We fit power meters into switchboards that are already in service, and our installers need a split-core current transformer that clips round one insulated cable.
Today they disconnect the cable to fit a closed ring, which means a shutdown each time.

1. It takes cables up to 19 mm over the insulation, without disconnecting them. It goes on and comes off by hand, with no tools and nothing loose to drop. Closing takes no more than 30 N. Expect 20 openings in its life.
2. At 250 A, 50 or 60 Hz, it gives the meter 100 mV, in proportion down to 63 A, within 1%. The meter supplies no power.
3. It carries 250 A continuously and 300 A for two hours, in still air from -10 to 70 °C. A cable fault of 15 kA for one second must not make it dangerous.
4. The system is 400 V between phases, insulated cable only. Keep 5.5 mm through air and 6.3 mm along surfaces between cable space and winding. The insulation test is 3 kV.
5. Pulling the patch lead with current flowing must be harmless.
6. The patch lead has a six-way RJ12 plug, 9.65 by 6.6 mm. Signal is on contacts 3 and 4; a resistor on 1 and 2 tells the meter the rating.
7. Cables stand close together: at most 40 mm wide across the cable, 50 mm along it and 65 mm high.
8. It hangs on the cable, so at most 100 g. It is secured with a 2.5 mm cable tie.
9. Sealing wire of 1 mm must show whether the sensor has been opened or the plug pulled.
10. We need 50,000 a year, at a works cost under 7 euros.
11. The maker will be a general instrument firm with toolmaking, moulding, machining, presswork, coil winding and electronics assembly. Its suppliers cover magnetic materials, castings, rubber, springs, connectors and cable sets.

The designer's answer:

Sizes are in mm. Left and right are across the cable, front is the plug's side, and heights are from the underside.

**What the cable and the meter demand**

1. **Ratio.** The cable is one turn. With 2,500 secondary turns, 250 A becomes 0.1 A, and 0.1 A × 1 ohm gives 100 mV without a supply.

2. **Burden inside the case.** A burden in the meter would leave the secondary open when the plug is pulled. I solder the 1 ohm resistor on an internal board, with no connector between it and the coil. A two-way diode clamp takes over if the resistor fails open.

3. **Window.** I make it 21 wide for the 19 cable, which leaves room for a bend or an oval sheath. From deck to arch it is 21.7 high.

**Where the coil can go in 40 mm**

4. **Under the cable, not beside it.** Coils on the two upright legs are the obvious alternative. At 40 wide, each side has 9.5 beyond the window. Less a 4.0 taped leg and two 1.2 walls, 3.1 remains, or about 1.5 on each side of the leg for both bobbin and wire. Even with half the turns on each leg, a coil 22 long needs 10 layers, which build 1.7 of wire alone. One coil on the bottom limb keeps the sensor to 36.4 wide.

5. **Jack in front of the coil.** Below the coil, the 11.2 high jack would take the height from 58.3 to over 69. In front, it brings the depth to 41.6, inside 50. The board has a window into which the coil dips, so the board adds little height.

6. **Coil axis 14.6 up.** This keeps the winding away from the deck. The shortest air path at the deck's seam is 1.2 through the deck and about 4.5 beyond it, over the 5.5 asked.

**A core that opens and still measures**

7. **Steel.** The section is 3.7 × 9 = 33.3 mm². At 300 A the hot winding is near 188 ohm, so the coil makes 0.12 × 189 = 22.7 V. Flux density is 22.7 / (4.44 × 50 × 2,500 × 33.3e-6) = 1.2 T, which grain-oriented silicon steel carries, since it saturates near 2 T. Ferrite at about 0.35 T needs 3.5 times the section. Its core would weigh 3.5 × 31 × 4.8/7.65 = 68 g in place of 31 g, taking the sensor from 72 to 109 g. Nickel-iron would magnetise more easily, but its price does not fit a 7 euro sensor.

8. **One slanting cut.** The jaw's pivot is high on the right, at 14.6 from the middle and 55.6 up. With a level cut, the outer edge of the right-hand pole would leave its mate at about 1°, which is almost pure scraping. A cut at 16° through both legs raises this to about 18°.

9. **Floating upper core.** A core fixed in plastic would follow the jaw's errors and leave a gap. This one floats 0.8 in the jaw, and two moulded bows press it down with an estimated 9 N. Root stress is 4.5 × 10 × 6 / (6.6 × 1.45²) = 19 MPa, which is high for polycarbonate under years of load. I expect over 5 N to remain after ageing at 70 °C, but this is to be tested. Before release, wider and thinner bows or steel springs must bring the stress down.

**Winding round a limb that has no free end**

10. **Split round spool.** A finished coil cannot pass the core's bends. Two identical bobbin halves close round the limb and spin on it while the wire runs on. The bore radius is 5.15; the taped limb's corner reaches 5.06.

11. **Wire.** With 0.15 wire, 0.171 over the enamel, 23 layers of 109 turns build 3.9 in a room of 4.4. Current density is 0.1 / 0.0177 = 5.7 A/mm². Wire for 4 A/mm² would build about 5.4 and overfill the spool.

12. **Heat.** The winding has about 128 ohm cold and 176 ohm hot, so it loses 0.1² × 176 = 1.76 W. At an estimated 26 K/W it runs near 116 °C in 70 °C air, and near 141 °C at 300 A. That calls for glass-filled PPS bobbins, polyimide tape, class 180 wire and silicone leads. Epoxy in the bore carries heat to the core and locks the spool.

**Opening by hand, closing by thumb**

13. **Hinged jaw.** A separate cap could fall into a live board. The jaw turns 195° on two moulded stubs and stays attached while they hold.

14. **Latch.** A loop on the jaw hooks 0.7 under a catch on the housing. Bending strain is 1.5 × 1.05 × 0.7 / 6.8² = 2.4%, about the usual limit for polycarbonate bent repeatedly. That leaves nothing for the notch at the root or for a finger that lifts further, so the loop needs a longer or thinner arm. The bows keep the loop pulled against the catch.

15. **Guidance.** The jaw has 0.15 on each side between its posts. Bevels on posts and cheeks catch a nose that is 1 mm aside and line up the poles.

16. **Seals and tie.** The jaw's eye has a 2.2 hole and stands over an eye on the post. A bar above the plug takes a second wire, through a gap of 1.3. Hooks front and back leave at least 2.6 for the tie.

**Making it at 50,000 a year**

- Housing, cover and jaw: injection moulded in flame-retardant polycarbonate. Walls are 1.2. Housing and cover draw along the cable's axis, with at least 0.5° draft on the long walls; slides form the hooks, the catch and the wire passage above the plug.
- Cover joint: ultrasonic weld on a ridge 0.45 wide and 0.3 high. It saves screws, bosses and their labour, and the case cannot be opened to get at the secondary circuit.
- Cores: wound strip, annealed, bonded, cut and lapped. The halves stay paired, so that their strip layers meet in line.
- Bobbin halves: one moulding used twice, so one tool.
- Board: 1 mm glass-epoxy, with parts on one side and bare edges for its slots.
- Bought: shielded RJ12 jack, polyimide tapes, leads, wire and electronic parts.

**Order of assembly**

1. Tape the lower core in three layers. Key the bobbin halves round it and bind them with tape.
2. Wind and tape the coil. Splice on the leads, and bind them with anchor tape so that no pull reaches the fine wire.
3. Centre the spool and fill its bore below the limb with epoxy.
4. Solder the jack to the board, bring the board up under the coil and solder the leads.
5. Put epoxy on the housing's two core seats and slide the unit in from behind.
6. Snap the upper core into the jaw and put the jaw's front stub into the housing.
7. Fit the cover, which takes the rear stub and the board's rear edge, and weld it.
8. Latch, check the output and test the insulation.

**Check against the brief**

- Cable 19: met, window 21. Fitting without tools: met. Nothing loose to drop: not met, since a hand can break the open hinge. Removal by hand: met only once the tie and sealing wires have been cut.
- Closing under 30 N: to be tested; I estimate 9 N from the bows and 12 N from the latch. Twenty openings: not shown; to be tested once the loop's arm and the bows are changed.
- 100 mV within 1%, 63 to 250 A: to be tested.
- 250 A and 300 A in air from -10 to 70 °C: to be tested. The polycarbonate at the core seats needs measuring as well as the coil.
- 15 kA fault: to be tested; the core saturates and limits the secondary.
- Air distance 5.5: met, 5.7. Surface distance 6.3: to be measured on moulded parts. 3 kV: to be tested.
- Safe unplugging: met, the burden stays connected.
- RJ12 plug: met; the port leaves 0.37 at each side of the plug. A booted plug must keep its boot outside. Signal and rating resistor on their contacts: to be tested on the finished board.
- Size: met, 36.4 wide, 41.6 along the cable, 58.3 high.
- Mass: met, 72 g. Tie 2.5: met.
- Sealing wire 1 mm: met at the jaw. At the plug: not met, since a plain RJ12 plug has no eye for the wire. Before release, the patch lead needs a collar with an eye behind its plug. How it grips the plug, and where its eye meets the wire from the bar, have still to be worked out, and a test must show that the plug cannot come out past an unbroken wire.
- 50,000 a year: not shown; winding, curing and welding times have to be worked out. Ultrasonic welding is not among the maker's listed trades, so the buyer must be asked who does it.
- 7 euros: not costed. Silicon steel, the welded case, the moulded springs and latch, and the shared bobbin tool serve it.

Two more weak spots, both still open:

- **Open jaw.** The open stop has a lever of only about 3. A push of 10 N on the nose puts about 10 × 31 / 3 / 2 = 52 N on each stub, where local yield may begin. I estimate that 28 N breaks the hinge. A hand easily pushes that hard, and the jaw with its steel could fall into a live board. Before release, an insulating tether must be added to hold the jaw to the housing when the hinge breaks; it adds a part and a step to the works cost. Its two anchorages, and a path that stays clear of the poles and the cable through all 195°, have still to be worked out, and a test must show that it holds the jaw and its steel when the hinge is broken by force. The model still lacks this tether, the patch lead's collar and the changes to the bows and the loop's arm.
- **Phase.** If each pole gap is 0.005, the two take about 3.9 A of magnetising current at 250 A with the coil cold. That is 16 mrad of phase shift before the steel's own share, and more when hot. Whether the meter can correct for it is a question to the buyer, not yet answered; if it cannot, the core needs a larger section. The shift must still be measured cold and hot, since one fixed value cannot fit both.

design.py (build123d, millimetres) builds the pieces and their assembly, and ends with product, the parts list, where each made piece names the folder of its shop programs. Its other words: bodies: what moves as one, the first standing still; joins: how the copies of a body hold; joints: a tree, each at 0 in the pose drawn; after: joints that move first; holds_by: the pair that keeps a setting, or hand, or load; flexible: thin and springy; stops: copies that meet at the end of a range; followers: pushed along until they touch; order: each copy with the way it comes from, and how far; show: about six seconds of the product at work; stands: false if it is held, hung or bolted down; mounted: what a wall, door or bench holds; in_place: wound, tied or threaded where it sits; limbs: a latch, tab or flap that bends as part of its piece; posed: set so for the photo, and falls to its stop; yearly: how many are made in a year; spec: the ratings, loads, sizes and flows of such a product; tools: tool points with their payload; harnesses: wires and cables with their ends, holds and runs, cut to length.

FILE: design.py
"""Hinged split-core current transformer: 250 A to 100 mV, 21 mm window, RJ12 outlet."""
from math import copysign, radians, tan

from build123d import *


# Case. The cable runs along y; sizes in x and y count from the middle, heights from the underside.
WALL, DRAFT, EDGE, SMALL_EDGE, PLAY = 1.2, 0.5, 0.5, 0.3, 0.1
SHUT_OFF = 3  # draft where mould steel closes on steel
WINDOW = 21
SIDE, FACE, BEVEL, KEEL, KEEL_ANGLE = 16.6, 12.6, 5.3, 3.3, 10
DECK, SEAM, DECK_SEAM = 29.5, 4.1, 5.8
POST_X, POST_IN, POST_OUT, POST_FOOT, POST_TOP = WINDOW / 2, 6, 7.3, DECK - 3, 47.9
KERB_X, KERB_TOP, RIB_X, RIB_TOP = 9.2, 30.8, 12, 41.5
COLUMN_X, COLUMN_OUT, HEAD_Z, HEAD_TOP = 12.6, 9.3, 54, 58
LATCH_WALL_TOP, HINGE_WALL_TOP = 40.2, 52.7
LEAD_IN, LEAD_IN_L, CHEEK_BEVEL = 0.6, 1, 0.4  # bevels inside the latch posts and under the cheeks centre the jaw's nose
PIVOT_X, PIVOT_Z, SOCKET_D, STUB_D, STUB_L = 14.6, 55.6, 2.5, 2.3, 1.6
EYE_X, EYE_Y, EYE_D, EYE_HOLE, EYE_T, POST_EYE_Z, JAW_EYE_Z = -13.3, 7.7, 4.6, 2.2, 1.2, 44.7, 48.4
HOOK_W, HOOK_OUT, HOOK_DROP, HOOK_T, HOOK_LIP = 4.8, 3.8, 4.1, 1.6, 1.1  # takes a cable tie 2.5 wide
EJECTOR_AT, EJECTOR_D, WITNESS = (-13.8, 44.1), 3.5, 0.1
RAMP_Y, RAMP_DEPTH, SLOT_Y, SLOT_Z, SLOT_L = -4.5, 0.5, 2.9, 39, 11
TONGUE_IN, TONGUE_L, TONGUE_W = 14.7, 1.6, 2.4
TONGUES = [(TONGUE_IN, 46, 0.7), (14, 3.9, TONGUE_L), (-14, 3.9, TONGUE_L)]  # inner face, height, reach
RIDGE_W, RIDGE_H = 0.45, 0.3  # energy director of the cover's ultrasonic weld

# Connector box
BOX_FRONT, BOX_ROOT, BOX_SIDE, BOX_TOP, BOX_R, BOX_DRAFT = -25.2, -11, 12, 21, 2.5, 2
PORT = [(10.4, 6.7, 14.2), (7.1, 5.3, 6.7), (5, 4.4, 5.3)]  # clears an RJ12 plug and its latch: width, from, to
RECESS = [(6, 0.4, 0, 3.4), (5.2, 0.8, 0.9, 2.6)]  # width, depth, from, to
VENT_X, VENT_Z, VENT_DEPTH = (7.8, 10.8), (14.6, 16.4), 2.4
SEAL_W, SEAL_DEPTH, SEAL_Z, SEAL_BAR, SEAL_BAR_Z = 2.3, 3.3, 17.2, 1.2, (18.5, 19.5)

# Core: one wound ring, cut through both legs by one slanting plane.
CORE_IN, CORE_BUILD, CORE_W, CUT_Z, CUT_ANGLE = 10.7, 3.7, 9, 45.4, 16
CROWN_Z, CROWN_R, YOKE_R = 51.9, 5, 1
COIL_Z = 14.6
CORE_TAPE_T, POLE_BARE = 0.15, 0.6
CORE_ROOM = CORE_W / 2 + CORE_TAPE_T + PLAY
LEDGE_X, LEDGE_Z, LEDGE_T = 11, COIL_Z - CORE_BUILD / 2 - 0.8, 1.4

# Jaw, as it stands when shut.
AJAR = 22
WIDE_OPEN, LATCH_LIFT, BOW_LIFT = 195, 9, 7
JAW_Y, JAW_IN, JAW_TOP, JAW_SHOULDER, JAW_END, BROW_R = POST_IN - 1.5 * PLAY, 4.7, 58.3, 57.5, 16.3, 1.2
CHEEK_X, ARCH_Z, HEEL_X = 10, 40.7, 15.2
HEEL_R, HEEL_SLOPE, HEEL_FLAT = 1.7, 10, 4  # wide open, the flat behind the round heel lands on the hinge wall's outer edge
RELIEF = [(6, 47.8), (JAW_END, 47.8), (JAW_END, 53.4), (11.4, 53.4)]  # the cheeks are thinner where they pass the hinge posts
BRIDGE_X, BRIDGE_T, JAW_RIB_Y, JAW_RIB_Z, JAW_RIB_W = 3.1, 1.2, 6.6, 50.9, 1.1
FLOAT = 0.8
BARB_X, BARB_Z, BARB_L, BARB_BITE = 5.4, CROWN_Z - FLOAT, 1.4, 0.5
STOP_X, STOP_Y, STOP_Z, STOP_TOP, STOP_L = 10.2, 3.9, 55.2, 56.3, 1.6  # 0.4 above the latched core
BOW_ROOT, BOW_TIP, BOW_CROWN, BOW_W, BOW_T = 14, 4, 58, 6.6, (1.45, 1.1, 1.1)  # thickness at root, crown and tip
BOW_FOOT = BARB_Z + CORE_BUILD + BOW_T[2] / 2
BOW_LINE = [(BOW_ROOT - 0.7, BOW_FOOT), ((BOW_ROOT + BOW_TIP) / 2, BOW_CROWN - BOW_T[1] / 2), (BOW_TIP, BOW_FOOT)]
LATCH_ROOT, LATCH_TIP, LATCH_T, LATCH_NECK, LATCH_ROOT_W, LATCH_TIP_W = (-17.7, 42), (-18.7, 33.6), 1.05, 1.4, 7.4, 5.6
CATCH_Z, CATCH_W, CATCH_H, CATCH_BITE, LOOP_W, LOOP_H = 35.2, 2.2, 4, 0.7, 3.2, 2.1

# Coil and board
TURNS, WIRE, PRIMARY_A = 2500, 0.15, 250  # 0.171 over the enamel: 23 layers of 109 turns build 3.9 of the 4.4 allowed
BOBBIN_L, BOBBIN_T, BORE_R, FLANGE_R, COIL_L, COIL_R = 20.7, 0.8, 5.15, 10.9, 18.8, 10.4
TUBE_R, LINER_T, TAPE_T = BORE_R + BOBBIN_T, 0.05, 0.1
TAPED_R = COIL_R + TAPE_T
KEY_Z, KEY_W, KEY_L, START_NOTCH, START_GROOVE = 8.7, 2, 1, 0.6, 0.35
BOARD_Z, BOARD_T, BOARD_FRONT, BOARD_STEP, BOARD_BACK = 3.6, 1, BOX_FRONT + WALL + PLAY, 6.5, FACE - WALL - 2 * PLAY
BOARD_NARROW, BOARD_WIDE, BOARD_WINDOW, RAIL_X, FORK_X = 9.9, 13.7, (21.4, 11.6), 9, 3.5
LEAD_X, LEAD_Y, LEAD_HOLE, CONTACT_HOLE, PEG_HOLE, TAB_HOLE = 8, 9.2, 0.6, 0.9, 2.3, 1.3

# Coil leads: they pass each other low on the coil's back, where the cover leaves room, and stay between the flanges
LEAD_WIRE, LEAD_D, LEAD_A = "AWG30 silicone", 0.8, 1.2 * PRIMARY_A / TURNS  # tinned strands, good for 180 C; amps at 120% of the rating
START_DIP, FINISH_DIP = 35, 25  # degrees below the coil's axis; the start lies in line with the bobbin's groove
ANCHOR_W, SPLICE_X, SPLICE_L, GRIP_L = 8, 3, 1, 5  # the anchor tape covers each splice, and grips the insulation behind it
START_FREE, FINISH_FREE = 7, 8.5  # from the anchor tape to the board, with slack for the board's play in its slots

# Jack: six-position modular socket to TIA-1096 (RJ12), latch down.
JACK_W, JACK_D, JACK_H, SHIELD_T, JACK_Y = 12.2, 13, 11.2, 0.2, -24
MOUTH_W, MOUTH_H, MOUTH_Z, MOUTH_DEPTH, CONTACT_PITCH = 9.9, 6.85, 2.45, 11.2, 1.02
SHOULDER_W, SHOULDER_Z, LEVER_W = 6.2, 1.1, 4.1
JACK_PINS = [((k - 2.5) * CONTACT_PITCH, 10.84 - 2.54 * (k % 2)) for k in range(6)]  # contact 1 is on the left, seen into the mouth
JACK_PEGS = [(-6, 6), (6, 6)]
JACK_TABS = [(k * (JACK_W + SHIELD_T) / 2, 2.8) for k in (-1, 1)]

CUT = Mode.SUBTRACT
POLES = Pos(Z=CUT_Z) * Rot(Y=-CUT_ANGLE)


def across(y):
    """The plane at y, with the product's x and z as its axes."""
    return Plane.XZ.offset(-y)


def draw(outline, y0, y1, mode=Mode.ADD, angle=DRAFT):
    """Extrudes an outline in x and z from y0 to y1, narrowing by the draft angle."""
    way = (0, y1 - y0, 0)
    with BuildPart() as p:
        extrude(across(y0) * outline, abs(y1 - y0), dir=way)
        if angle:
            draft(p.faces().filter_by(Axis.Y, reverse=True), Plane((0, y0, 0), z_dir=way), angle)
    add(p.part, mode=mode)


def pad(x0, x1, z0, z1, r=0):
    """A rectangle between two corners."""
    with BuildSketch() as s:
        with Locations(((x0 + x1) / 2, (z0 + z1) / 2)):
            Rectangle(abs(x1 - x0), abs(z1 - z0))
        if r:
            fillet(s.vertices(), r)
    return s.sketch


def both_sides(right):
    """The corners of a symmetric outline, from those of its right half."""
    return right + [(-u, v) for u, v in reversed(right)]


def block(xs, ys, zs, mode=Mode.ADD):
    """A box between two values of x, of y and of z."""
    with Locations(tuple(sum(v) / 2 for v in (xs, ys, zs))):
        Box(*(abs(b - a) for a, b in (xs, ys, zs)), mode=mode)


def end_face(builder, side):
    """The foremost (side -1) or rearmost (side 1) face."""
    return builder.faces().sort_by(Axis.Y, reverse=side > 0)[0]


def lean(y):
    """What the draft takes off a wall between the seam and y."""
    return abs(y - SEAM) * tan(radians(DRAFT))


def hull(y0, y1, half, top, inset, angle=DRAFT):
    """A tapering length of case with a shallow V underside."""
    half, floor, neutral = half - inset, lean(y0) + inset, Plane((0, y0, 0), z_dir=(0, y1 - y0, 0))
    right = [(KEEL, floor), (half, floor + (half - KEEL) * tan(radians(KEEL_ANGLE))), (half, top - inset)]
    with BuildPart() as p:
        with BuildSketch(across(y0)):
            Polygon(*both_sides(right), align=None)
        extrude(amount=y0 - y1)
        draft([f for f in p.faces() if f.normal_at().Z < -0.5], neutral, DRAFT)
        draft([f for f in p.faces().filter_by(Axis.Y, reverse=True) if f.normal_at().Z > -0.5], neutral, angle)
    return p.part


def chamber(side, top, inset=0):
    """The bevelled body from the seam to the front (side -1) or to the back (side 1)."""
    face, corner = side * (FACE - inset), SIDE - BEVEL - inset * tan(radians(22.5))
    with BuildPart() as p:
        add(hull(SEAM, face, SIDE, top, inset))
        with BuildSketch():
            with Locations(*[(k * (corner + 10), face) for k in (-1, 1)]):
                RegularPolygon(10, 4)
        extrude(amount=top, mode=CUT)
        fillet([e for e in p.edges() if abs((e % 0).Z) > 0.99 and abs(e.center().Y - SEAM) > 1], 1 - inset / 2)
    return p.part


def connector_box(inset=0):
    with BuildPart() as p:
        add(hull(BOX_ROOT + inset, BOX_FRONT + inset, BOX_SIDE, BOX_TOP, inset, BOX_DRAFT))
        fillet([e for e in p.edges() if abs((e % 0).Y) > 0.9 and abs(e.center().X) > KEEL + 1], BOX_R - inset)
        if not inset:
            fillet(end_face(p, -1).edges(), SMALL_EDGE)
    return p.part


def seal_eye(z, root):
    """A lug for the seal wire, standing out forward from y = -root."""
    with BuildPart() as p:
        with BuildSketch(Plane.XY.offset(z)):
            with Locations((EYE_X, 0)):
                SlotCenterToCenter(2 * EYE_Y, EYE_D, rotation=90)
            split(bisect_by=across(-root))
        extrude(amount=EYE_T)
        fillet([e for e in p.edges() if e.center().Y < -root - PLAY and abs((e % 0).Z) < 0.5], 0.25)
    return p.part


def board_guide(x0, x1, root, mouth):
    # A rib with a flared slot for the board's edge
    throat, half = mouth + (0.8 if root > mouth else -0.8), BOARD_T / 2 + PLAY / 2
    slot = [(root, half), (throat, half + abs(throat - root) * tan(radians(DRAFT))), (mouth, half + 0.5)]
    with BuildPart() as p:
        draw(pad(x0, x1, 0, BOARD_Z + BOARD_T + 1.4), root, mouth)
        with BuildSketch(Plane.YZ):
            with Locations((0, BOARD_Z + BOARD_T / 2)):
                Polygon(*slot, *[(y, -z) for y, z in reversed(slot)], align=None)
        extrude(amount=SIDE, both=True, mode=CUT)
    return p.part


def case_room(side):
    # The hollow of a case half, less the ribs that stand in it
    with BuildPart() as p:
        add(chamber(side, DECK, WALL))
        if side < 0:
            add(connector_box(WALL))
            half, floor = JACK_W / 2 + SHIELD_T + 2 * PLAY, BOARD_Z + BOARD_T  # a pocket takes the jack's face
            block((-half, half), (JACK_Y - SHIELD_T, BOX_ROOT), (floor - 2 * PLAY, floor + JACK_H + SHIELD_T + 2 * PLAY))
            half = SEAL_W / 2 + 1  # walls round the seal passage and behind the finger recess
            block((-half, half), (BOX_FRONT, BOX_FRONT + SEAL_DEPTH + 1), (SEAL_Z - 1, BOX_TOP), CUT)
            block((-3.2, 3.2), (BOX_FRONT, BOX_FRONT + WALL + 0.6), (0, BOARD_Z - 2 * PLAY), CUT)
        for k in (-1, 1):
            if side < 0:  # rails for the board, ledges under the core
                add(board_guide(k * RAIL_X, k * BOX_SIDE, BOX_FRONT + WALL, WALL - FACE), mode=CUT)
                draw(pad(k * LEDGE_X, k * SIDE, LEDGE_Z, LEDGE_Z + LEDGE_T), -FACE, SEAM - 0.5, CUT)
            else:  # forks for the board's rear edge
                add(board_guide(k * FORK_X, k * (FORK_X + 1), FACE - WALL, BOARD_BACK - 1.6), mode=CUT)
    return p.part


def case_corings(side):
    # Channels for the core's legs, the hollow of the hinge post and the pivot socket
    inner, mouth = side * POST_IN, POST_X - PLAY / 2
    with BuildPart() as p:
        for k in (-1, 1):
            draw(pad(k * mouth, k * (SIDE - WALL), POST_FOOT, HEAD_Z), SEAM, inner)
            if side < 0:
                block((k * mouth, k * SIDE), (SEAM, DECK_SEAM), (POST_FOOT, HEAD_Z))
        draw(pad(TONGUE_IN - 1, TONGUE_IN, POST_FOOT, HEAD_Z - 2), inner, side * (COLUMN_OUT - 1.6))
        with BuildSketch(across(inner)):
            with Locations((PIVOT_X, PIVOT_Z)):
                Circle(SOCKET_D / 2)
        extrude(amount=-side * (STUB_L + 0.3))
    return p.part


def hinge_post(side):
    """The tall bevelled post, with the square head that takes the pivot."""
    inner, outer = side * POST_IN, side * COLUMN_OUT
    with BuildPart() as head:
        with BuildSketch(Plane.XY.offset(HEAD_Z - 2)):
            corners = [(COLUMN_X, inner), (SIDE - lean(inner), inner), (SIDE - lean(outer), outer), (COLUMN_X, outer)]
            Polygon(*corners[::side], align=None)
        extrude(amount=HEAD_TOP - HEAD_Z + 2)
        fillet([e for e in head.edges() if e.center().Z > HEAD_Z and abs(e.center().Y) > POST_IN + 1], EDGE)
        split(bisect_by=Plane((0, outer, HEAD_Z), z_dir=(0, -side * 0.7, 1)))
    with BuildPart() as p:
        block((COLUMN_X, SIDE + 1), (SEAM, outer), (DECK - 2, HEAD_Z))
        fillet(p.edges().filter_by(Axis.Z).sort_by_distance((0, outer, DECK))[0], EDGE)
        add(chamber(side, HEAD_TOP), mode=Mode.INTERSECT)
        add(head.part)
    return p.part


def latch_post(side):
    """The thin post that guides the jaw's nose, with its share of the side wall."""
    with BuildPart() as wall:
        block((-SIDE - 1, -RIB_X), (SEAM, side * POST_IN), (DECK - 2, RIB_TOP))
        add(chamber(side, HEAD_TOP), mode=Mode.INTERSECT)
    with BuildPart() as p:
        draw(pad(lean(side * POST_OUT) - SIDE, -POST_X, POST_FOOT, POST_TOP, 1), side * POST_IN, side * POST_OUT, angle=0)
        fillet(end_face(p, side).edges(), SMALL_EDGE)
        split(bisect_by=Plane((0, side * POST_IN, POST_TOP - LEAD_IN_L), z_dir=(0, side * LEAD_IN_L, -LEAD_IN)))
        add(wall.part)
    return p.part


def tie_hook(side):
    top, tip = DECK - lean(side * FACE), side * (FACE + HOOK_OUT)
    with BuildSketch() as s:
        add(pad(-HOOK_W / 2, HOOK_W / 2, top - HOOK_DROP, top))
        fillet(s.vertices().group_by(Axis.Y)[0], 1.5)
        fillet(s.vertices().group_by(Axis.Y)[-1], EDGE)
    with BuildPart() as p:
        draw(s.sketch, side * (FACE - 0.8), tip)
        fillet(end_face(p, side).edges(), SMALL_EDGE)
        block((-HOOK_W, HOOK_W), (0, tip - side * HOOK_LIP), (0, top - HOOK_T), CUT)
    return p.part


def case_half(side):
    """What housing (side -1) and cover (side 1) have in common."""
    inner, outer = side * POST_IN, side * POST_OUT
    with BuildPart() as p:
        add(chamber(side, DECK))
        fillet([e for e in p.faces().sort_by(Axis.Z)[-1].edges() if abs(e.center().Y - SEAM) > PLAY], EDGE)
        if side < 0:
            add(connector_box())
        add([hinge_post(side), latch_post(side), tie_hook(side)])
        draw(pad(POST_X, COLUMN_X + 1, POST_FOOT, POST_TOP, 0.8), inner, outer, angle=0)  # guard beside the hinge leg
        add(case_room(side), mode=CUT)
        if side < 0:  # the housing's deck reaches into the cover's
            block((-CORE_IN, CORE_IN), (SEAM, DECK_SEAM), (DECK - WALL, DECK))
        else:
            block((-CORE_IN, CORE_IN), (SEAM, DECK_SEAM), (POST_FOOT, DECK), CUT)
        for k, wall_top in ((-1, LATCH_WALL_TOP), (1, HINGE_WALL_TOP)):
            draw(pad(0, k * (SIDE + 1), wall_top, HEAD_TOP), SEAM, inner, CUT)
            draw(pad(k * KERB_X, k * (CORE_IN + 0.2), DECK - 0.6, KERB_TOP), DECK_SEAM, outer)  # kerb
        add(case_corings(side), mode=CUT)
        for k in (-1, 1):  # ribs that set the core's legs
            block((k * POST_X, k * RIB_X), (side * CORE_ROOM, inner), (DECK - WALL, RIB_TOP))
    return p.part


def tongues():
    # Ribs inside the walls and under the deck, whose tapered ends set the cover for welding
    with BuildPart() as room:
        add(hull(SEAM, FACE, SIDE, HEAD_TOP, WALL + PLAY / 2, 4))
        block((-SIDE, SIDE), (-FACE, SEAM), (0, HEAD_TOP))
        draw(pad(-KEEL, KEEL, DECK - WALL - PLAY, DECK), DECK_SEAM, FACE, CUT, -4)
    with BuildPart() as p:
        for x, z, reach in TONGUES:
            outline = pad(x, copysign(SIDE - 1, x), z - TONGUE_W / 2, z + TONGUE_W / 2)
            draw(outline, -POST_IN - 0.3 if z > DECK else -POST_OUT - 0.9, SEAM + reach)
        draw(pad(-0.7, 0.7, DECK - WALL - 1.5, DECK - WALL / 2), WALL - FACE, DECK_SEAM + TONGUE_L)
        add(room.part, mode=Mode.INTERSECT)
    return p.part


def post_eye_hole():
    """The hole of the post's seal eye, which opens through the post."""
    with BuildPart() as p:
        with BuildSketch(Plane.XY.offset(POST_EYE_Z - 0.2)):
            with Locations((EYE_X, 1.5 - EYE_Y)):
                SlotCenterToCenter(3, EYE_HOLE + 0.3, rotation=90)
        extrude(amount=EYE_T + 0.7)
    return p.part


def make_housing():
    nose, wall = latch_x(CATCH_Z) - CATCH_BITE, 0.3 - SIDE
    with BuildSketch() as catch:  # ramp and ledge for the latch loop
        Polygon((nose, CATCH_Z), (wall, CATCH_Z), (wall, CATCH_Z + CATCH_H), (nose, CATCH_Z + 0.6), align=None)
    with BuildPart() as p:
        add(case_half(-1))
        add(seal_eye(POST_EYE_Z, POST_OUT - PLAY))
        add(post_eye_hole(), mode=CUT)
        for width, *heights in PORT:
            block((-width / 2, width / 2), (BOX_FRONT, BOX_FRONT + WALL), heights, CUT)
        for width, depth, *heights in RECESS:
            block((-width / 2, width / 2), (BOX_FRONT, BOX_FRONT + depth), heights, CUT)
        for k in (-1, 1):
            block([k * x for x in VENT_X], (BOX_FRONT, BOX_FRONT + VENT_DEPTH), VENT_Z, CUT)
        with BuildSketch(Plane.YZ):  # passage for the plug's seal wire, round a bar
            add(pad(BOX_FRONT, BOX_FRONT + SEAL_DEPTH, SEAL_Z, BOX_TOP))
            add(pad(BOX_FRONT, BOX_FRONT + SEAL_BAR, *SEAL_BAR_Z), mode=CUT)
        extrude(amount=SEAL_W / 2, both=True, mode=CUT)
        block((-HOOK_W / 2 - 2 * WITNESS, -HOOK_W / 2), (-FACE - WITNESS, -FACE), (BOX_TOP - EDGE, DECK - HOOK_T))  # parting line of the hook's slide
        add(tongues())
        draw(pad(TONGUE_IN, SIDE - 0.8, SLOT_Z - SLOT_L / 2 - 1, SLOT_Z + SLOT_L / 2 + 1), -POST_IN - 0.3, SEAM)  # backs the ramp
        with BuildSketch(Plane.XY.offset(SLOT_Z)):  # ramp down to the slot in the hinge side
            Polygon((SIDE, RAMP_Y), (SIDE, SEAM), (TONGUE_IN, SEAM), (TONGUE_IN, SLOT_Y), (SIDE - RAMP_DEPTH, SLOT_Y), align=None)
        extrude(amount=SLOT_L / 2, both=True, mode=CUT)
        draw(catch.sketch, -CATCH_W / 2, CATCH_W / 2, angle=0)
        draw(core_ring(CORE_TAPE_T), -CORE_ROOM, SEAM, CUT, angle=0)  # the core's seats in the ledges
    return p.part


def make_cover():
    with BuildPart() as p:
        add(case_half(1))
        block((SIDE - 0.9, SIDE - PLAY), (POST_IN, POST_OUT + 0.5), (DECK - WALL, HEAD_Z))  # bead up the hinge post's rear edge
        with BuildSketch(across(POST_IN)):  # ejector pad
            with Locations(EJECTOR_AT):
                Circle(EJECTOR_D / 2)
        extrude(amount=-0.15, mode=CUT)
        for y in (SEAM, DECK_SEAM):  # ridges on the rim and on the deck's edge, drawn as moulded, melt into the housing
            rim = p.faces().filter_by(Axis.Y).filter_by_position(Axis.Y, y - 0.01, y + 0.01).sort_by(SortBy.AREA)[-1]
            ridge = offset(rim, (RIDGE_W - WALL) / 2, kind=Kind.INTERSECTION, mode=Mode.PRIVATE)
            extrude(ridge.face(), RIDGE_H, taper=30)
        block((0, SIDE), (0, SEAM), (SLOT_Z - SLOT_L / 2, SLOT_Z + SLOT_L / 2), CUT)
    return p.part


def latch_x(z):
    """The inner face of the latch loop, which flares toward its tip."""
    (x0, z0), (x1, z1) = LATCH_ROOT, LATCH_TIP
    return x0 + (x1 - x0) * (z - z0) / (z1 - z0)


def on_cut(x):
    """The point at x on the plane of the pole faces."""
    return x, CUT_Z + x * tan(radians(CUT_ANGLE))


def jaw_outline():
    brow, cheek = (-JAW_END, JAW_SHOULDER), on_cut(CHEEK_X)[1]
    spring = (WINDOW**2 / 4 - (cheek - ARCH_Z) ** 2) ** 0.5
    heel, knee = (Vector(PIVOT_X, PIVOT_Z) + Vector(-run, HEEL_R).rotate(Axis.Z, -HEEL_SLOPE) for run in (0, HEEL_FLAT))
    throat = (HEEL_X, PIVOT_Z - (HEEL_R**2 - (HEEL_X - PIVOT_X) ** 2) ** 0.5)
    with BuildSketch() as s:
        with BuildLine():
            Line((-BRIDGE_X, JAW_TOP), (BRIDGE_X, JAW_TOP))
            TangentArc((-BRIDGE_X, JAW_TOP), brow, tangent=(-1, 0))
            TangentArc((BRIDGE_X, JAW_TOP), knee, tangent=(1, 0))
            Line(knee, heel)
            RadiusArc(heel, throat, HEEL_R)
            Polyline(throat, on_cut(HEEL_X - PLAY / 2), on_cut(CHEEK_X), (spring, cheek))
            RadiusArc((-spring, cheek), (spring, cheek), WINDOW / 2)
            Polyline((-spring, cheek), (-CHEEK_X, cheek), on_cut(-CORE_IN), on_cut(-SIDE), brow)
        make_face()
        fillet(s.vertices().sort_by_distance(brow)[0], BROW_R)
        fillet(s.vertices().sort_by_distance(throat)[0], SMALL_EDGE)
    return s.sketch


def bow_outline():
    """The spring bows, each tapering from the jaw's end wall to a round foot on the upper core."""
    line = Edge.make_three_point_arc(*BOW_LINE)
    back, belly = ([line @ t + (line % t).rotate(Axis.Z, turn) * thick / 2 for t, thick in zip((0, 0.5, 1), BOW_T)] for turn in (-90, 90))
    with BuildSketch() as s:
        with BuildLine():
            ThreePointArc(*back)
            ThreePointArc(back[-1], line @ 1 + line % 1 * BOW_T[2] / 2, belly[-1])
            ThreePointArc(*reversed(belly))
            Polyline(belly[0], (PIVOT_X, belly[0].Y - 1.5), (PIVOT_X, back[0].Y), back[0])
        make_face()
        fillet(s.vertices().sort_by_distance(back[0])[0], EDGE)
        mirror(about=Plane.YZ)
    return s.sketch


def jaw_room():
    # The pocket that guides the upper core, with the room under the bows and the bridge
    with BuildPart() as p:
        nose = on_cut(-SIDE)[1]
        with BuildSketch(Plane.XY.offset(nose)):
            add(pad(-CORE_IN - CORE_BUILD - 0.2, BOW_ROOT + 0.2, -JAW_IN - PLAY / 2, JAW_IN + PLAY / 2))
        extrude(amount=BARB_Z - nose, taper=DRAFT)
        with BuildSketch(Plane.XY.offset(BARB_Z)):
            Rectangle(2 * (BOW_ROOT + PLAY), BOW_W + 1.2)
        extrude(amount=BOW_FOOT - BARB_Z, taper=DRAFT)
        with BuildSketch(Plane.XY.offset(BARB_Z)):
            Rectangle(2 * BRIDGE_X + 0.4, 2 * JAW_IN - PLAY)
        extrude(amount=JAW_TOP - BRIDGE_T - BARB_Z, taper=DRAFT)
    return p.part


def jaw_mouth():
    # A rebate that keeps the jaw off the lower core, so that only the pole faces meet
    (x0, z0), (x1, z1) = on_cut(-CORE_IN - CORE_BUILD - 0.7), on_cut(SIDE)
    with BuildPart() as p:
        with BuildSketch(Plane.XZ):
            Polygon((x0, z0 - 1), (x1, z1 - 1), (x1, z1 + 0.6), (x0, z0 + 0.6), align=None)
        extrude(amount=JAW_IN + PLAY / 2, both=True)
    return p.part


def bow_openings():
    with BuildPart() as p:
        with BuildSketch(Plane.XY.offset(BARB_Z)):
            add([pad(k * (BRIDGE_X + PLAY), k * BOW_ROOT, -JAW_IN, JAW_IN) for k in (-1, 1)])
        extrude(amount=JAW_TOP - BARB_Z + 1, taper=-DRAFT)
    return p.part


def core_stops(side):
    # Ribs that overhang the upper core's shoulders, so that it can't cock or overbend a bow
    with BuildPart() as p:
        with BuildSketch(Plane.XY.offset(STOP_Z)):
            add([pad(x - STOP_L / 2, x + STOP_L / 2, side * STOP_Y, side * (JAW_IN + 0.3)) for x in (-STOP_X, STOP_X)])
        extrude(amount=STOP_TOP - STOP_Z, taper=SHUT_OFF)
        with BuildSketch(Plane.XY.offset(STOP_Z)):  # below them the cheek's draft runs the other way
            add([pad(x - STOP_L / 2 - 0.3, x + STOP_L / 2 + 0.3, side * (JAW_IN - 0.08), side * (JAW_IN + 0.3)) for x in (-STOP_X, STOP_X)])
        extrude(amount=BARB_Z - STOP_Z, taper=DRAFT)
    return p.part


def stub(side):
    # Tapered, so that it bears beside its filleted root
    r, root, tip = STUB_D / 2, JAW_Y, POST_IN + STUB_L
    with BuildPart() as p:
        with BuildSketch() as s:
            Polygon((0, root - 0.5), (r + 0.3, root - 0.5), (r + 0.3, root), (r, root), (r - PLAY, tip), (0, tip), align=None)
            fillet(s.vertices().sort_by_distance((r, root))[0], 0.25)
            chamfer(s.vertices().sort_by_distance((r, tip))[0], SMALL_EDGE)
        revolve(axis=Axis.Y)
    return Pos(PIVOT_X, 0, PIVOT_Z) * Rot(Z=90 - side * 90) * p.part


def make_jaw():
    (root_x, root_z), (tip_x, tip_z) = LATCH_ROOT, LATCH_TIP
    with BuildPart() as latch:
        with BuildSketch(Plane.XZ) as s:
            Polygon((-16, root_z), (-16, root_z + LATCH_NECK), (root_x - LATCH_T + 0.1, root_z + LATCH_NECK), (tip_x - LATCH_T, tip_z), LATCH_TIP, LATCH_ROOT, align=None)
            fillet(s.vertices().group_by(Axis.Y)[-1].sort_by(Axis.X)[0], 1.2)
            fillet(s.vertices().sort_by_distance(LATCH_ROOT)[0], 0.4)
            fillet(s.vertices().group_by(Axis.Y)[0], 0.25)
        extrude(amount=4, both=True)
        with BuildSketch(Plane.YZ):
            Polygon(*both_sides([(LATCH_TIP_W / 2, tip_z - PLAY), (LATCH_ROOT_W / 2, root_z + 2)]), align=None)
            add(pad(-LOOP_W / 2, LOOP_W / 2, CATCH_Z, CATCH_Z + LOOP_H), mode=CUT)
        extrude(amount=-25, mode=Mode.INTERSECT)
    with BuildPart() as p:
        draw(jaw_outline(), -JAW_Y, JAW_Y, angle=0)
        fillet([e for f in p.faces().filter_by(Axis.Y) for e in f.edges()], 0.2)
        for k in (-1, 1):
            split(bisect_by=Plane(POLES * Plane((0, k * (JAW_Y - CHEEK_BEVEL), 0), z_dir=(0, -k * LEAD_IN_L, LEAD_IN)).location))
        with BuildSketch(mode=Mode.PRIVATE) as ribs:
            add(pad(-BRIDGE_X, BRIDGE_X, JAW_RIB_Z, JAW_TOP))
            add(pad(JAW_RIB_W - BRIDGE_X, BRIDGE_X - JAW_RIB_W, 0, JAW_TOP - BRIDGE_T), mode=CUT)
        for k in (-1, 1):
            draw(ribs.sketch, k * (JAW_Y - 0.4), k * JAW_RIB_Y, angle=0)
        add([jaw_room(), jaw_mouth(), bow_openings()], mode=CUT)
        draw(bow_outline(), -BOW_W / 2, BOW_W / 2, angle=0)
        with BuildSketch(Plane.YZ.offset(BARB_X), Plane.YZ.offset(-BARB_X)):  # barbs under the core
            seat, tip, root = BARB_Z, CORE_W / 2 - BARB_BITE, JAW_IN + 0.25
            for k in (-1, 1):
                Polygon(*[(k * tip, seat), (k * tip, seat - 0.2), (k * root, seat - 0.9), (k * root, seat)][::k], align=None)
        extrude(amount=BARB_L / 2, both=True)
        with BuildSketch(mode=Mode.PRIVATE) as relief:
            Polygon(*RELIEF, align=None)
        for k in (-1, 1):
            draw(relief.sketch, k * (JAW_Y - PLAY / 2), k * JAW_RIB_Y, CUT, 0)
            add([stub(k), core_stops(k)])
        add([latch.part, seal_eye(JAW_EYE_Z, JAW_Y - PLAY)])
        with Locations((EYE_X, -EYE_Y, JAW_EYE_Z)):
            Cylinder(EYE_HOLE / 2, 4 * EYE_T, mode=CUT)
    return p.part


def core_ring(grow=0):
    with BuildSketch() as eye:
        add(pad(grow - CORE_IN, CORE_IN - grow, COIL_Z + CORE_BUILD / 2 + grow, CROWN_Z - grow))
        fillet(eye.vertices().group_by(Axis.Y)[-1], CROWN_R - grow)
        fillet(eye.vertices().group_by(Axis.Y)[0], YOKE_R - grow)
    with BuildSketch() as s:
        offset(eye.sketch, CORE_BUILD + 2 * grow)
        add(eye.sketch, mode=CUT)
    return s.sketch


def core_half(keep, shift, grow=0):
    with BuildPart() as p:
        draw(core_ring(grow), -CORE_W / 2 - grow, CORE_W / 2 + grow, angle=0)
        split(bisect_by=Plane(POLES).offset(shift), keep=keep)
    return p.part


def make_lower_core(stock=0):
    return core_half(Keep.BOTTOM, stock)


def make_upper_core(stock=0):
    return core_half(Keep.TOP, -stock)


def make_core_tape():
    """Three layers, unbroken from pole to pole, insulate the lower core from the coil and the cable."""
    with BuildPart() as p:
        add(core_half(Keep.BOTTOM, -POLE_BARE, CORE_TAPE_T))
        add(make_lower_core(), mode=CUT)
    return p.part


def wrap(inside, outside, length=COIL_L):
    """A tube round the yoke, between two radii."""
    with BuildPart() as p:
        with BuildSketch(Plane.YZ):
            Circle(outside)
            Circle(inside, mode=CUT)
        extrude(amount=length / 2, both=True)
    return p.part


def make_bobbin_half():
    # Two alike key together into a round spool, which is spun on the core's yoke to wind it
    with BuildPart() as p:
        for k in (-1, 1):
            draw(pad(k * COIL_L / 2, k * BOBBIN_L / 2, -FACE, FACE), 0, -FACE)
        add(wrap(BORE_R, TUBE_R, COIL_L + 1))
        split(bisect_by=Plane.XZ)
        add(wrap(BORE_R, FLANGE_R, 2 * BOBBIN_L), mode=Mode.INTERSECT)
        with BuildSketch():  # the bore flares toward the core's bends
            Polygon(*both_sides([(CORE_IN, 0), (CORE_IN, TUBE_R - 0.2), (COIL_L / 2, BORE_R - PLAY)]), align=None)
        revolve(axis=Axis.X, mode=CUT)
        for up, half, reach, mode in ((1, KEY_W / 2, KEY_L, Mode.ADD), (-1, KEY_W / 2 + 0.03, -KEY_L - PLAY, CUT)):  # keys and their notches
            with BuildPart(mode=mode):
                block((-half, half), (0, reach), (0, up * FLANGE_R))
                add(wrap(BORE_R, TUBE_R), mode=Mode.INTERSECT)
                for k in (-1, 1):
                    block((k * COIL_L / 2, k * BOBBIN_L / 2), (0, reach), (up * KEY_Z - half, up * KEY_Z + half))
        block((-BOBBIN_L, 0), (0, -START_NOTCH), (-TUBE_R, -TUBE_R - START_NOTCH), CUT)  # lets the wire's start out
        # The start lies sunk in this groove, clear of the core's leg while the bobbin spins
        draw(pad(-BOBBIN_L, START_GROOVE - BOBBIN_L / 2, PLAY - TUBE_R, -TUBE_R - START_NOTCH - PLAY, SMALL_EDGE), -FLANGE_R, 0, CUT)
    return p.part


def make_liner():
    # Binds the bobbin halves and covers their seam
    return wrap(TUBE_R, TUBE_R + LINER_T)


def make_winding():
    return wrap(TUBE_R + LINER_T, COIL_R)


def make_tape():
    # The winding's ends run between its two layers, and come out of its lap at the splices
    return wrap(COIL_R, TAPED_R)


def make_anchor_tape():
    # Wound over both splices and pressed down round the leads, so that no pull reaches the winding's wire
    with BuildPart() as p:
        with BuildSketch(Plane.YZ):
            for grow, mode in ((TAPE_T, Mode.ADD), (0, CUT)):
                Circle(TAPED_R + grow, mode=mode)
                with Locations(*[Rot(Z=-dip) * Pos(X=TAPED_R) for dip in (START_DIP, FINISH_DIP)]):
                    SlotCenterToCenter(LEAD_D, LEAD_D + 2 * grow, mode=mode)
        extrude(amount=ANCHOR_W / 2, both=True)
    return p.part


def make_bedding():
    # Fills the bore under the yoke: it locks the wound bobbin and leads its heat to the core
    with BuildPart() as p:
        Cylinder(BORE_R, COIL_L, rotation=(0, 90, 0))
        split(bisect_by=Plane.XY.offset(-CORE_BUILD / 2 - CORE_TAPE_T), keep=Keep.BOTTOM)
    return p.part


def board_outline():
    # The coil dips into its window
    flare = BOARD_WIDE - BOARD_NARROW
    with BuildSketch() as s:
        Polygon(*both_sides([(BOARD_NARROW, BOARD_FRONT), (BOARD_NARROW, -BOARD_STEP - flare), (BOARD_WIDE, -BOARD_STEP),
                             (BOARD_WIDE, BOARD_BACK - flare), (BOARD_NARROW, BOARD_BACK)]), align=None)
        RectangleRounded(*BOARD_WINDOW, 1, mode=CUT)
    return s.sketch


def make_board():
    with BuildPart() as p:
        with BuildSketch():
            add(board_outline())
            with Locations((-LEAD_X, LEAD_Y), (LEAD_X, LEAD_Y)):
                Circle(LEAD_HOLE / 2, mode=CUT)
            for places, hole in ((JACK_PINS, CONTACT_HOLE), (JACK_PEGS, PEG_HOLE), (JACK_TABS, TAB_HOLE)):
                with Locations((0, JACK_Y)), Locations(*places):
                    Circle(hole / 2, mode=CUT)
        extrude(amount=BOARD_T)
    return p.part


def plug_way():
    """The RJ12 plug's section, with the steps that its latch catches behind."""
    with BuildSketch() as s:
        for width, low in ((MOUTH_W, MOUTH_Z), (SHOULDER_W, SHOULDER_Z), (LEVER_W, 0)):
            add(pad(-width / 2, width / 2, low, MOUTH_Z + MOUTH_H))
    return s.sketch


def make_jack():
    with BuildPart() as p:
        block((-JACK_W / 2, JACK_W / 2), (0, JACK_D), (0, JACK_H))
        draw(plug_way(), 0, 1.2, CUT, 0)
        block((-SHOULDER_W / 2, SHOULDER_W / 2), (1.2, 3), (0, MOUTH_Z), CUT)
        block((-SHOULDER_W / 2, SHOULDER_W / 2), (0, MOUTH_DEPTH), (SHOULDER_Z, MOUTH_Z), CUT)
        block((-MOUTH_W / 2, MOUTH_W / 2), (0, MOUTH_DEPTH), (MOUTH_Z, MOUTH_Z + MOUTH_H), CUT)
        roof = MOUTH_Z + MOUTH_H
        with BuildSketch(*[Plane.YZ.offset(x) for x, _ in JACK_PINS]):
            Polygon((2, roof), (MOUTH_DEPTH, roof - 3), (MOUTH_DEPTH, roof - 2.55), (3.4, roof), align=None)
        extrude(amount=0.22, both=True)
        with BuildSketch():
            with Locations(*JACK_PINS):
                Circle(0.25)
            with Locations(*JACK_PEGS):
                Circle((PEG_HOLE - PLAY) / 2)
        extrude(amount=-2)
    return p.part


def make_jack_shield():
    """Comes fitted to the jack, over its front, top and sides, with a solder tab at each side."""
    with BuildPart() as p:
        block((-JACK_W / 2 - SHIELD_T, JACK_W / 2 + SHIELD_T), (-SHIELD_T, JACK_D), (0, JACK_H + SHIELD_T))
        block((-JACK_W / 2, JACK_W / 2), (0, JACK_D), (0, JACK_H), CUT)
        draw(plug_way(), -SHIELD_T, 0, CUT, 0)
        with BuildSketch():
            with Locations(*JACK_TABS):
                Rectangle(SHIELD_T, 1)
        extrude(amount=-2)
    return p.part


def coil_lead(net, colour, ref, side, dip, free):
    # Spliced to an end of the winding, led under the anchor tape to the left (side -1) or right (side 1), and soldered through the board
    _, y, z = Vector(0, TAPED_R + LEAD_D / 2, 0).rotate(Axis.X, -dip) + (0, 0, COIL_Z)
    way = [side, 0, 0]
    return {"name": f"Coil lead {net}", "after": "Tape-1",
            "ends": {"coil": {"on": "Winding-1", "by": "solder", "at": [-side * SPLICE_X, y, z], "out": way},
                     ref: {"board": "Board-1", "ref": ref, "after": "@circuit"}},
            "holds": {"anchor": {"by": "Anchor tape-1", "at": [side * (SPLICE_L + GRIP_L - SPLICE_X), y, z], "along": way, "after": "Anchor tape-1"}},
            "runs": [["coil", GRIP_L, "anchor", free, ref]],
            "wires": [[net, "coil.1", f"{ref}.1", f"{LEAD_WIRE} {colour}", LEAD_A]]}


def on_jaw(x, z):
    return (ajar * Pos(x, 0, z)).position


ajar = Pos(PIVOT_X, 0, PIVOT_Z) * Rot(Y=AJAR) * Pos(-PIVOT_X, 0, -PIVOT_Z)
jaw_up = Plane(ajar).z_dir
coil_place, jack_place = Pos(Z=COIL_Z), Pos(0, JACK_Y, BOARD_Z + BOARD_T)

if __name__ == "__main__":
    bobbin_half = make_bobbin_half()
    assembly = Compound(children=[
        Location() * make_housing(),  # Housing-1
        Location() * make_cover(),  # Cover-1
        ajar * make_jaw(),  # Jaw-1
        Location() * make_lower_core(),  # Lower core-1
        Location() * make_core_tape(),  # Core tape-1
        ajar * Pos(Z=-FLOAT) * make_upper_core(),  # Upper core-1
        *[coil_place * Rot(turn, 180, 0) * bobbin_half for turn in (0, 180)],  # Bobbin half
        coil_place * make_liner(),  # Liner tape-1
        coil_place * make_winding(),  # Winding-1
        coil_place * make_tape(),  # Tape-1
        coil_place * make_anchor_tape(),  # Anchor tape-1
        coil_place * make_bedding(),  # Bedding-1
        Pos(Z=BOARD_Z) * make_board(),  # Board-1
        jack_place * make_jack(),  # Jack-1
        jack_place * make_jack_shield(),  # Jack shield-1
    ])

GREY, CORE_STEEL = "#b9b8ba plastic", "grain-oriented electrical steel"
JACK = "RJ12 modular jack 6P6C, right-angle, latch down, 12.2 x 13 x 11.2, shielded on front, top and sides, two shield tabs"
product = {
    "name": "Split-core current transformer 250 A",
    "yearly": 50000,
    "pieces": {
        "Housing": {"folder": "housing", "material": "PC V0", "finish": GREY},
        "Cover": {"folder": "cover", "material": "PC V0", "finish": GREY},
        "Jaw": {"folder": "jaw", "material": "PC V0", "finish": GREY},
        "Lower core": {"folder": "lower_core", "material": CORE_STEEL, "finish": "steel"},
        "Core tape": {"bought": "adhesive polyimide insulating tape 6 x 0.05 mm, three layers", "material": "polyimide film", "finish": "#4a4436 plastic", "flexible": True, "grams": 0.5},
        # The upper core is lacquered, and its lapped pole faces are bare
        "Upper core": {"folder": "upper_core", "material": CORE_STEEL, "finish": "#4a4436 paint"},
        "Bobbin half": {"folder": "bobbin_half", "material": "PPS-GF40", "finish": "black plastic"},
        "Winding": {"folder": "winding", "material": "copper winding", "finish": "copper"},
        "Tape": {"bought": "adhesive polyimide insulating tape 19 x 0.05 mm, two layers", "material": "polyimide film", "finish": "#b5651d plastic", "flexible": True, "grams": 0.2},
        "Anchor tape": {"bought": "adhesive polyimide insulating tape 8 x 0.05 mm, two layers", "material": "polyimide film", "finish": "#b5651d plastic", "flexible": True, "grams": 0.1},
        "Liner tape": {"bought": "adhesive polyimide insulating tape 19 x 0.05 mm, one layer", "material": "polyimide film", "finish": "#b5651d plastic", "flexible": True, "grams": 0.05},
        "Bedding": {"folder": "bedding", "material": "cast epoxy", "finish": "grey plastic"},
        "Board": {"folder": "board", "material": "FR4", "finish": "green plastic"},
        "Jack": {"bought": JACK, "material": "PBT-GF30 V0", "finish": "black plastic", "grams": 1.5},
        "Jack shield": {"bought": JACK, "material": "brass C260", "finish": "nickel", "grams": 0.7},
    },
    "bodies": {"case": ["Housing-1"], "jaw": ["Jaw-1"], "upper core": ["Upper core-1"]},
    "joins": [
        ["Cover-1", "Housing-1", "weld"],  # ultrasonic, along floor and deck and up both side walls
        ["Upper core-1", "Jaw-1", "snap"],  # snapped in past four barbs, behind which it floats
        ["Core tape-1", "Lower core-1", "glue"],
        ["Core tape-1", "Housing-1", "glue"],  # epoxy on both seats
        ["Liner tape-1", "Bobbin half-1", "glue"], ["Liner tape-1", "Bobbin half-2", "glue"],
        ["Winding-1", "Liner tape-1", "linked"], ["Tape-1", "Winding-1", "glue"], ["Anchor tape-1", "Tape-1", "glue"],
        *[["Bedding-1", copy, "glue"] for copy in ("Core tape-1", "Bobbin half-1", "Bobbin half-2")],
        ["Jack-1", "Board-1", "solder"], ["Jack shield-1", "Board-1", "solder"],
    ],
    "joints": [
        # The jaw swings freely; only near shut must the latch be out, lifted by the catch's ramp or by a finger
        {"name": "swing", "type": "hinge", "on": "case", "moves": "jaw", "at": [PIVOT_X, 0, PIVOT_Z], "axis": [0, 1, 0],
         "range": [-AJAR, WIDE_OPEN - AJAR], "after": {"latch": LATCH_LIFT}, "holds_by": "hand", "posed": True},
        # The upper core also rocks a little, until both pole faces lie flat
        {"name": "float", "type": "slide", "on": "jaw", "moves": "upper core", "at": on_jaw(0, CROWN_Z),
         "axis": jaw_up, "range": [0, FLOAT]},
    ],
    "limbs": [
        {"name": "latch", "of": "Jaw-1", "box": [[-21, -4, LATCH_TIP[1] - 1], [-SIDE - 0.5, 4, LATCH_ROOT[1]]],
         "at": on_jaw(LATCH_ROOT[0] - LATCH_T / 2, LATCH_ROOT[1]), "axis": [0, 1, 0], "range": [0, LATCH_LIFT]},
        *[{"name": name, "of": "Jaw-1", "at": on_jaw(k * BOW_ROOT, BOW_FOOT), "axis": [0, k, 0], "range": [0, BOW_LIFT],
           "box": [[min(k * 3.3, k * (BOW_ROOT - 0.5)), -3.5, BOW_FOOT - 1.5], [max(k * 3.3, k * (BOW_ROOT - 0.5)), 3.5, JAW_TOP]]}
          for name, k in (("latch bow", -1), ("hinge bow", 1))],
    ],
    "followers": [
        {"joint": "float", "between": ["Upper core-1", "Lower core-1"], "toward": -1},
        {"joint": "latch bow", "between": ["Jaw-1", "Upper core-1"], "toward": -1},
        {"joint": "hinge bow", "between": ["Jaw-1", "Upper core-1"], "toward": -1},
    ],
    # The secondary must never open, so no plug lies between winding and burden. No wire crosses the hinge; the patch lead is the installer's
    "harnesses": [coil_lead("S1", "white", "J2", -1, START_DIP, START_FREE), coil_lead("S2", "black", "J3", 1, FINISH_DIP, FINISH_FREE)],
    # Shut, the jaw has no hard stop: it is sprung between the bows and the catch
    "stops": [{"joint": "swing", "at": WIDE_OPEN - AJAR, "between": ["Jaw-1", "Housing-1"]}],
    "order": [
        {"put": ["Housing-1"]},
        {"group": "sensor", "steps": [
            {"put": ["Lower core-1"]},
            {"put": ["Core tape-1"], "in_place": "wound"},
            {"put": ["Bobbin half-1"], "from": [0, -1, 0], "travel": 15},
            {"put": ["Bobbin half-2"], "from": [0, 1, 0], "travel": 15},
            {"put": ["Liner tape-1"], "in_place": "wound"},
            {"put": ["Winding-1"], "in_place": "wound"},
            {"put": ["Tape-1"], "in_place": "wound"},
            {"put": ["Anchor tape-1"], "in_place": "wound"},
            {"put": ["Bedding-1"], "in_place": "poured"},
            {"group": "circuit", "steps": [{"put": ["Board-1"]}, {"put": ["Jack-1", "Jack shield-1"], "from": [0, 0, 1], "travel": 10}]},
            {"put": ["@circuit"], "from": [0, 0, -1], "travel": 20},
        ]},
        {"put": ["@sensor"], "from": [0, 1, 0], "travel": 40},
        {"group": "top", "steps": [{"put": ["Jaw-1"]}, {"put": ["Upper core-1"], "from": -jaw_up, "travel": 25}]},
        {"put": ["@top"], "from": [0, 1, 0], "travel": 25},
        {"put": ["Cover-1"], "from": [0, 1, 0], "travel": 20},
    ],
    "show": [
        {"move": {"swing": 100}, "seconds": 1.5},
        {"move": {"swing": 4 - AJAR, "latch": LATCH_LIFT}, "seconds": 1.5},
        {"move": {"swing": -AJAR}, "seconds": 0.5},
        {"move": {"latch": 0}, "seconds": 1},
        {"move": {"latch": LATCH_LIFT}, "seconds": 0.7},
        {"move": {"swing": 0}, "seconds": 0.8},
        {"move": {"latch": 0}, "seconds": 0.2},
    ],
    "stands": False,
    "mounted": ["Housing-1"],  # it hangs on the cable that it measures, tied at the hooks
    "spec": {
        # Volts, amps and fault current are those of the insulated cable in the window; the board carries 0.1 A at 0.1 V
        "volts": 400, "amps": PRIMARY_A, "hz": 50, "ka": 15, "bil_kv": 4, "watts_lost": 1.7, "cooling": "AN", "ip": 20, "grams": 72,
        "celsius": [-10, 70],
        "mates": [["Jack-1", "RJ12 socket"], ["Housing-1", "CT window 21"]],
        # It comes off the cable once the jaw is open; a cable tie or seal wire must be cut first
        "swap": {"pull": [0, 0, -1], "grip": "Housing-1", "release": "latch", "live": False, "tools": False},
        "work": [{"drive": "swing", "by": "finger", "out": "float", "travel": FLOAT, "newtons": 9}],
    },
}
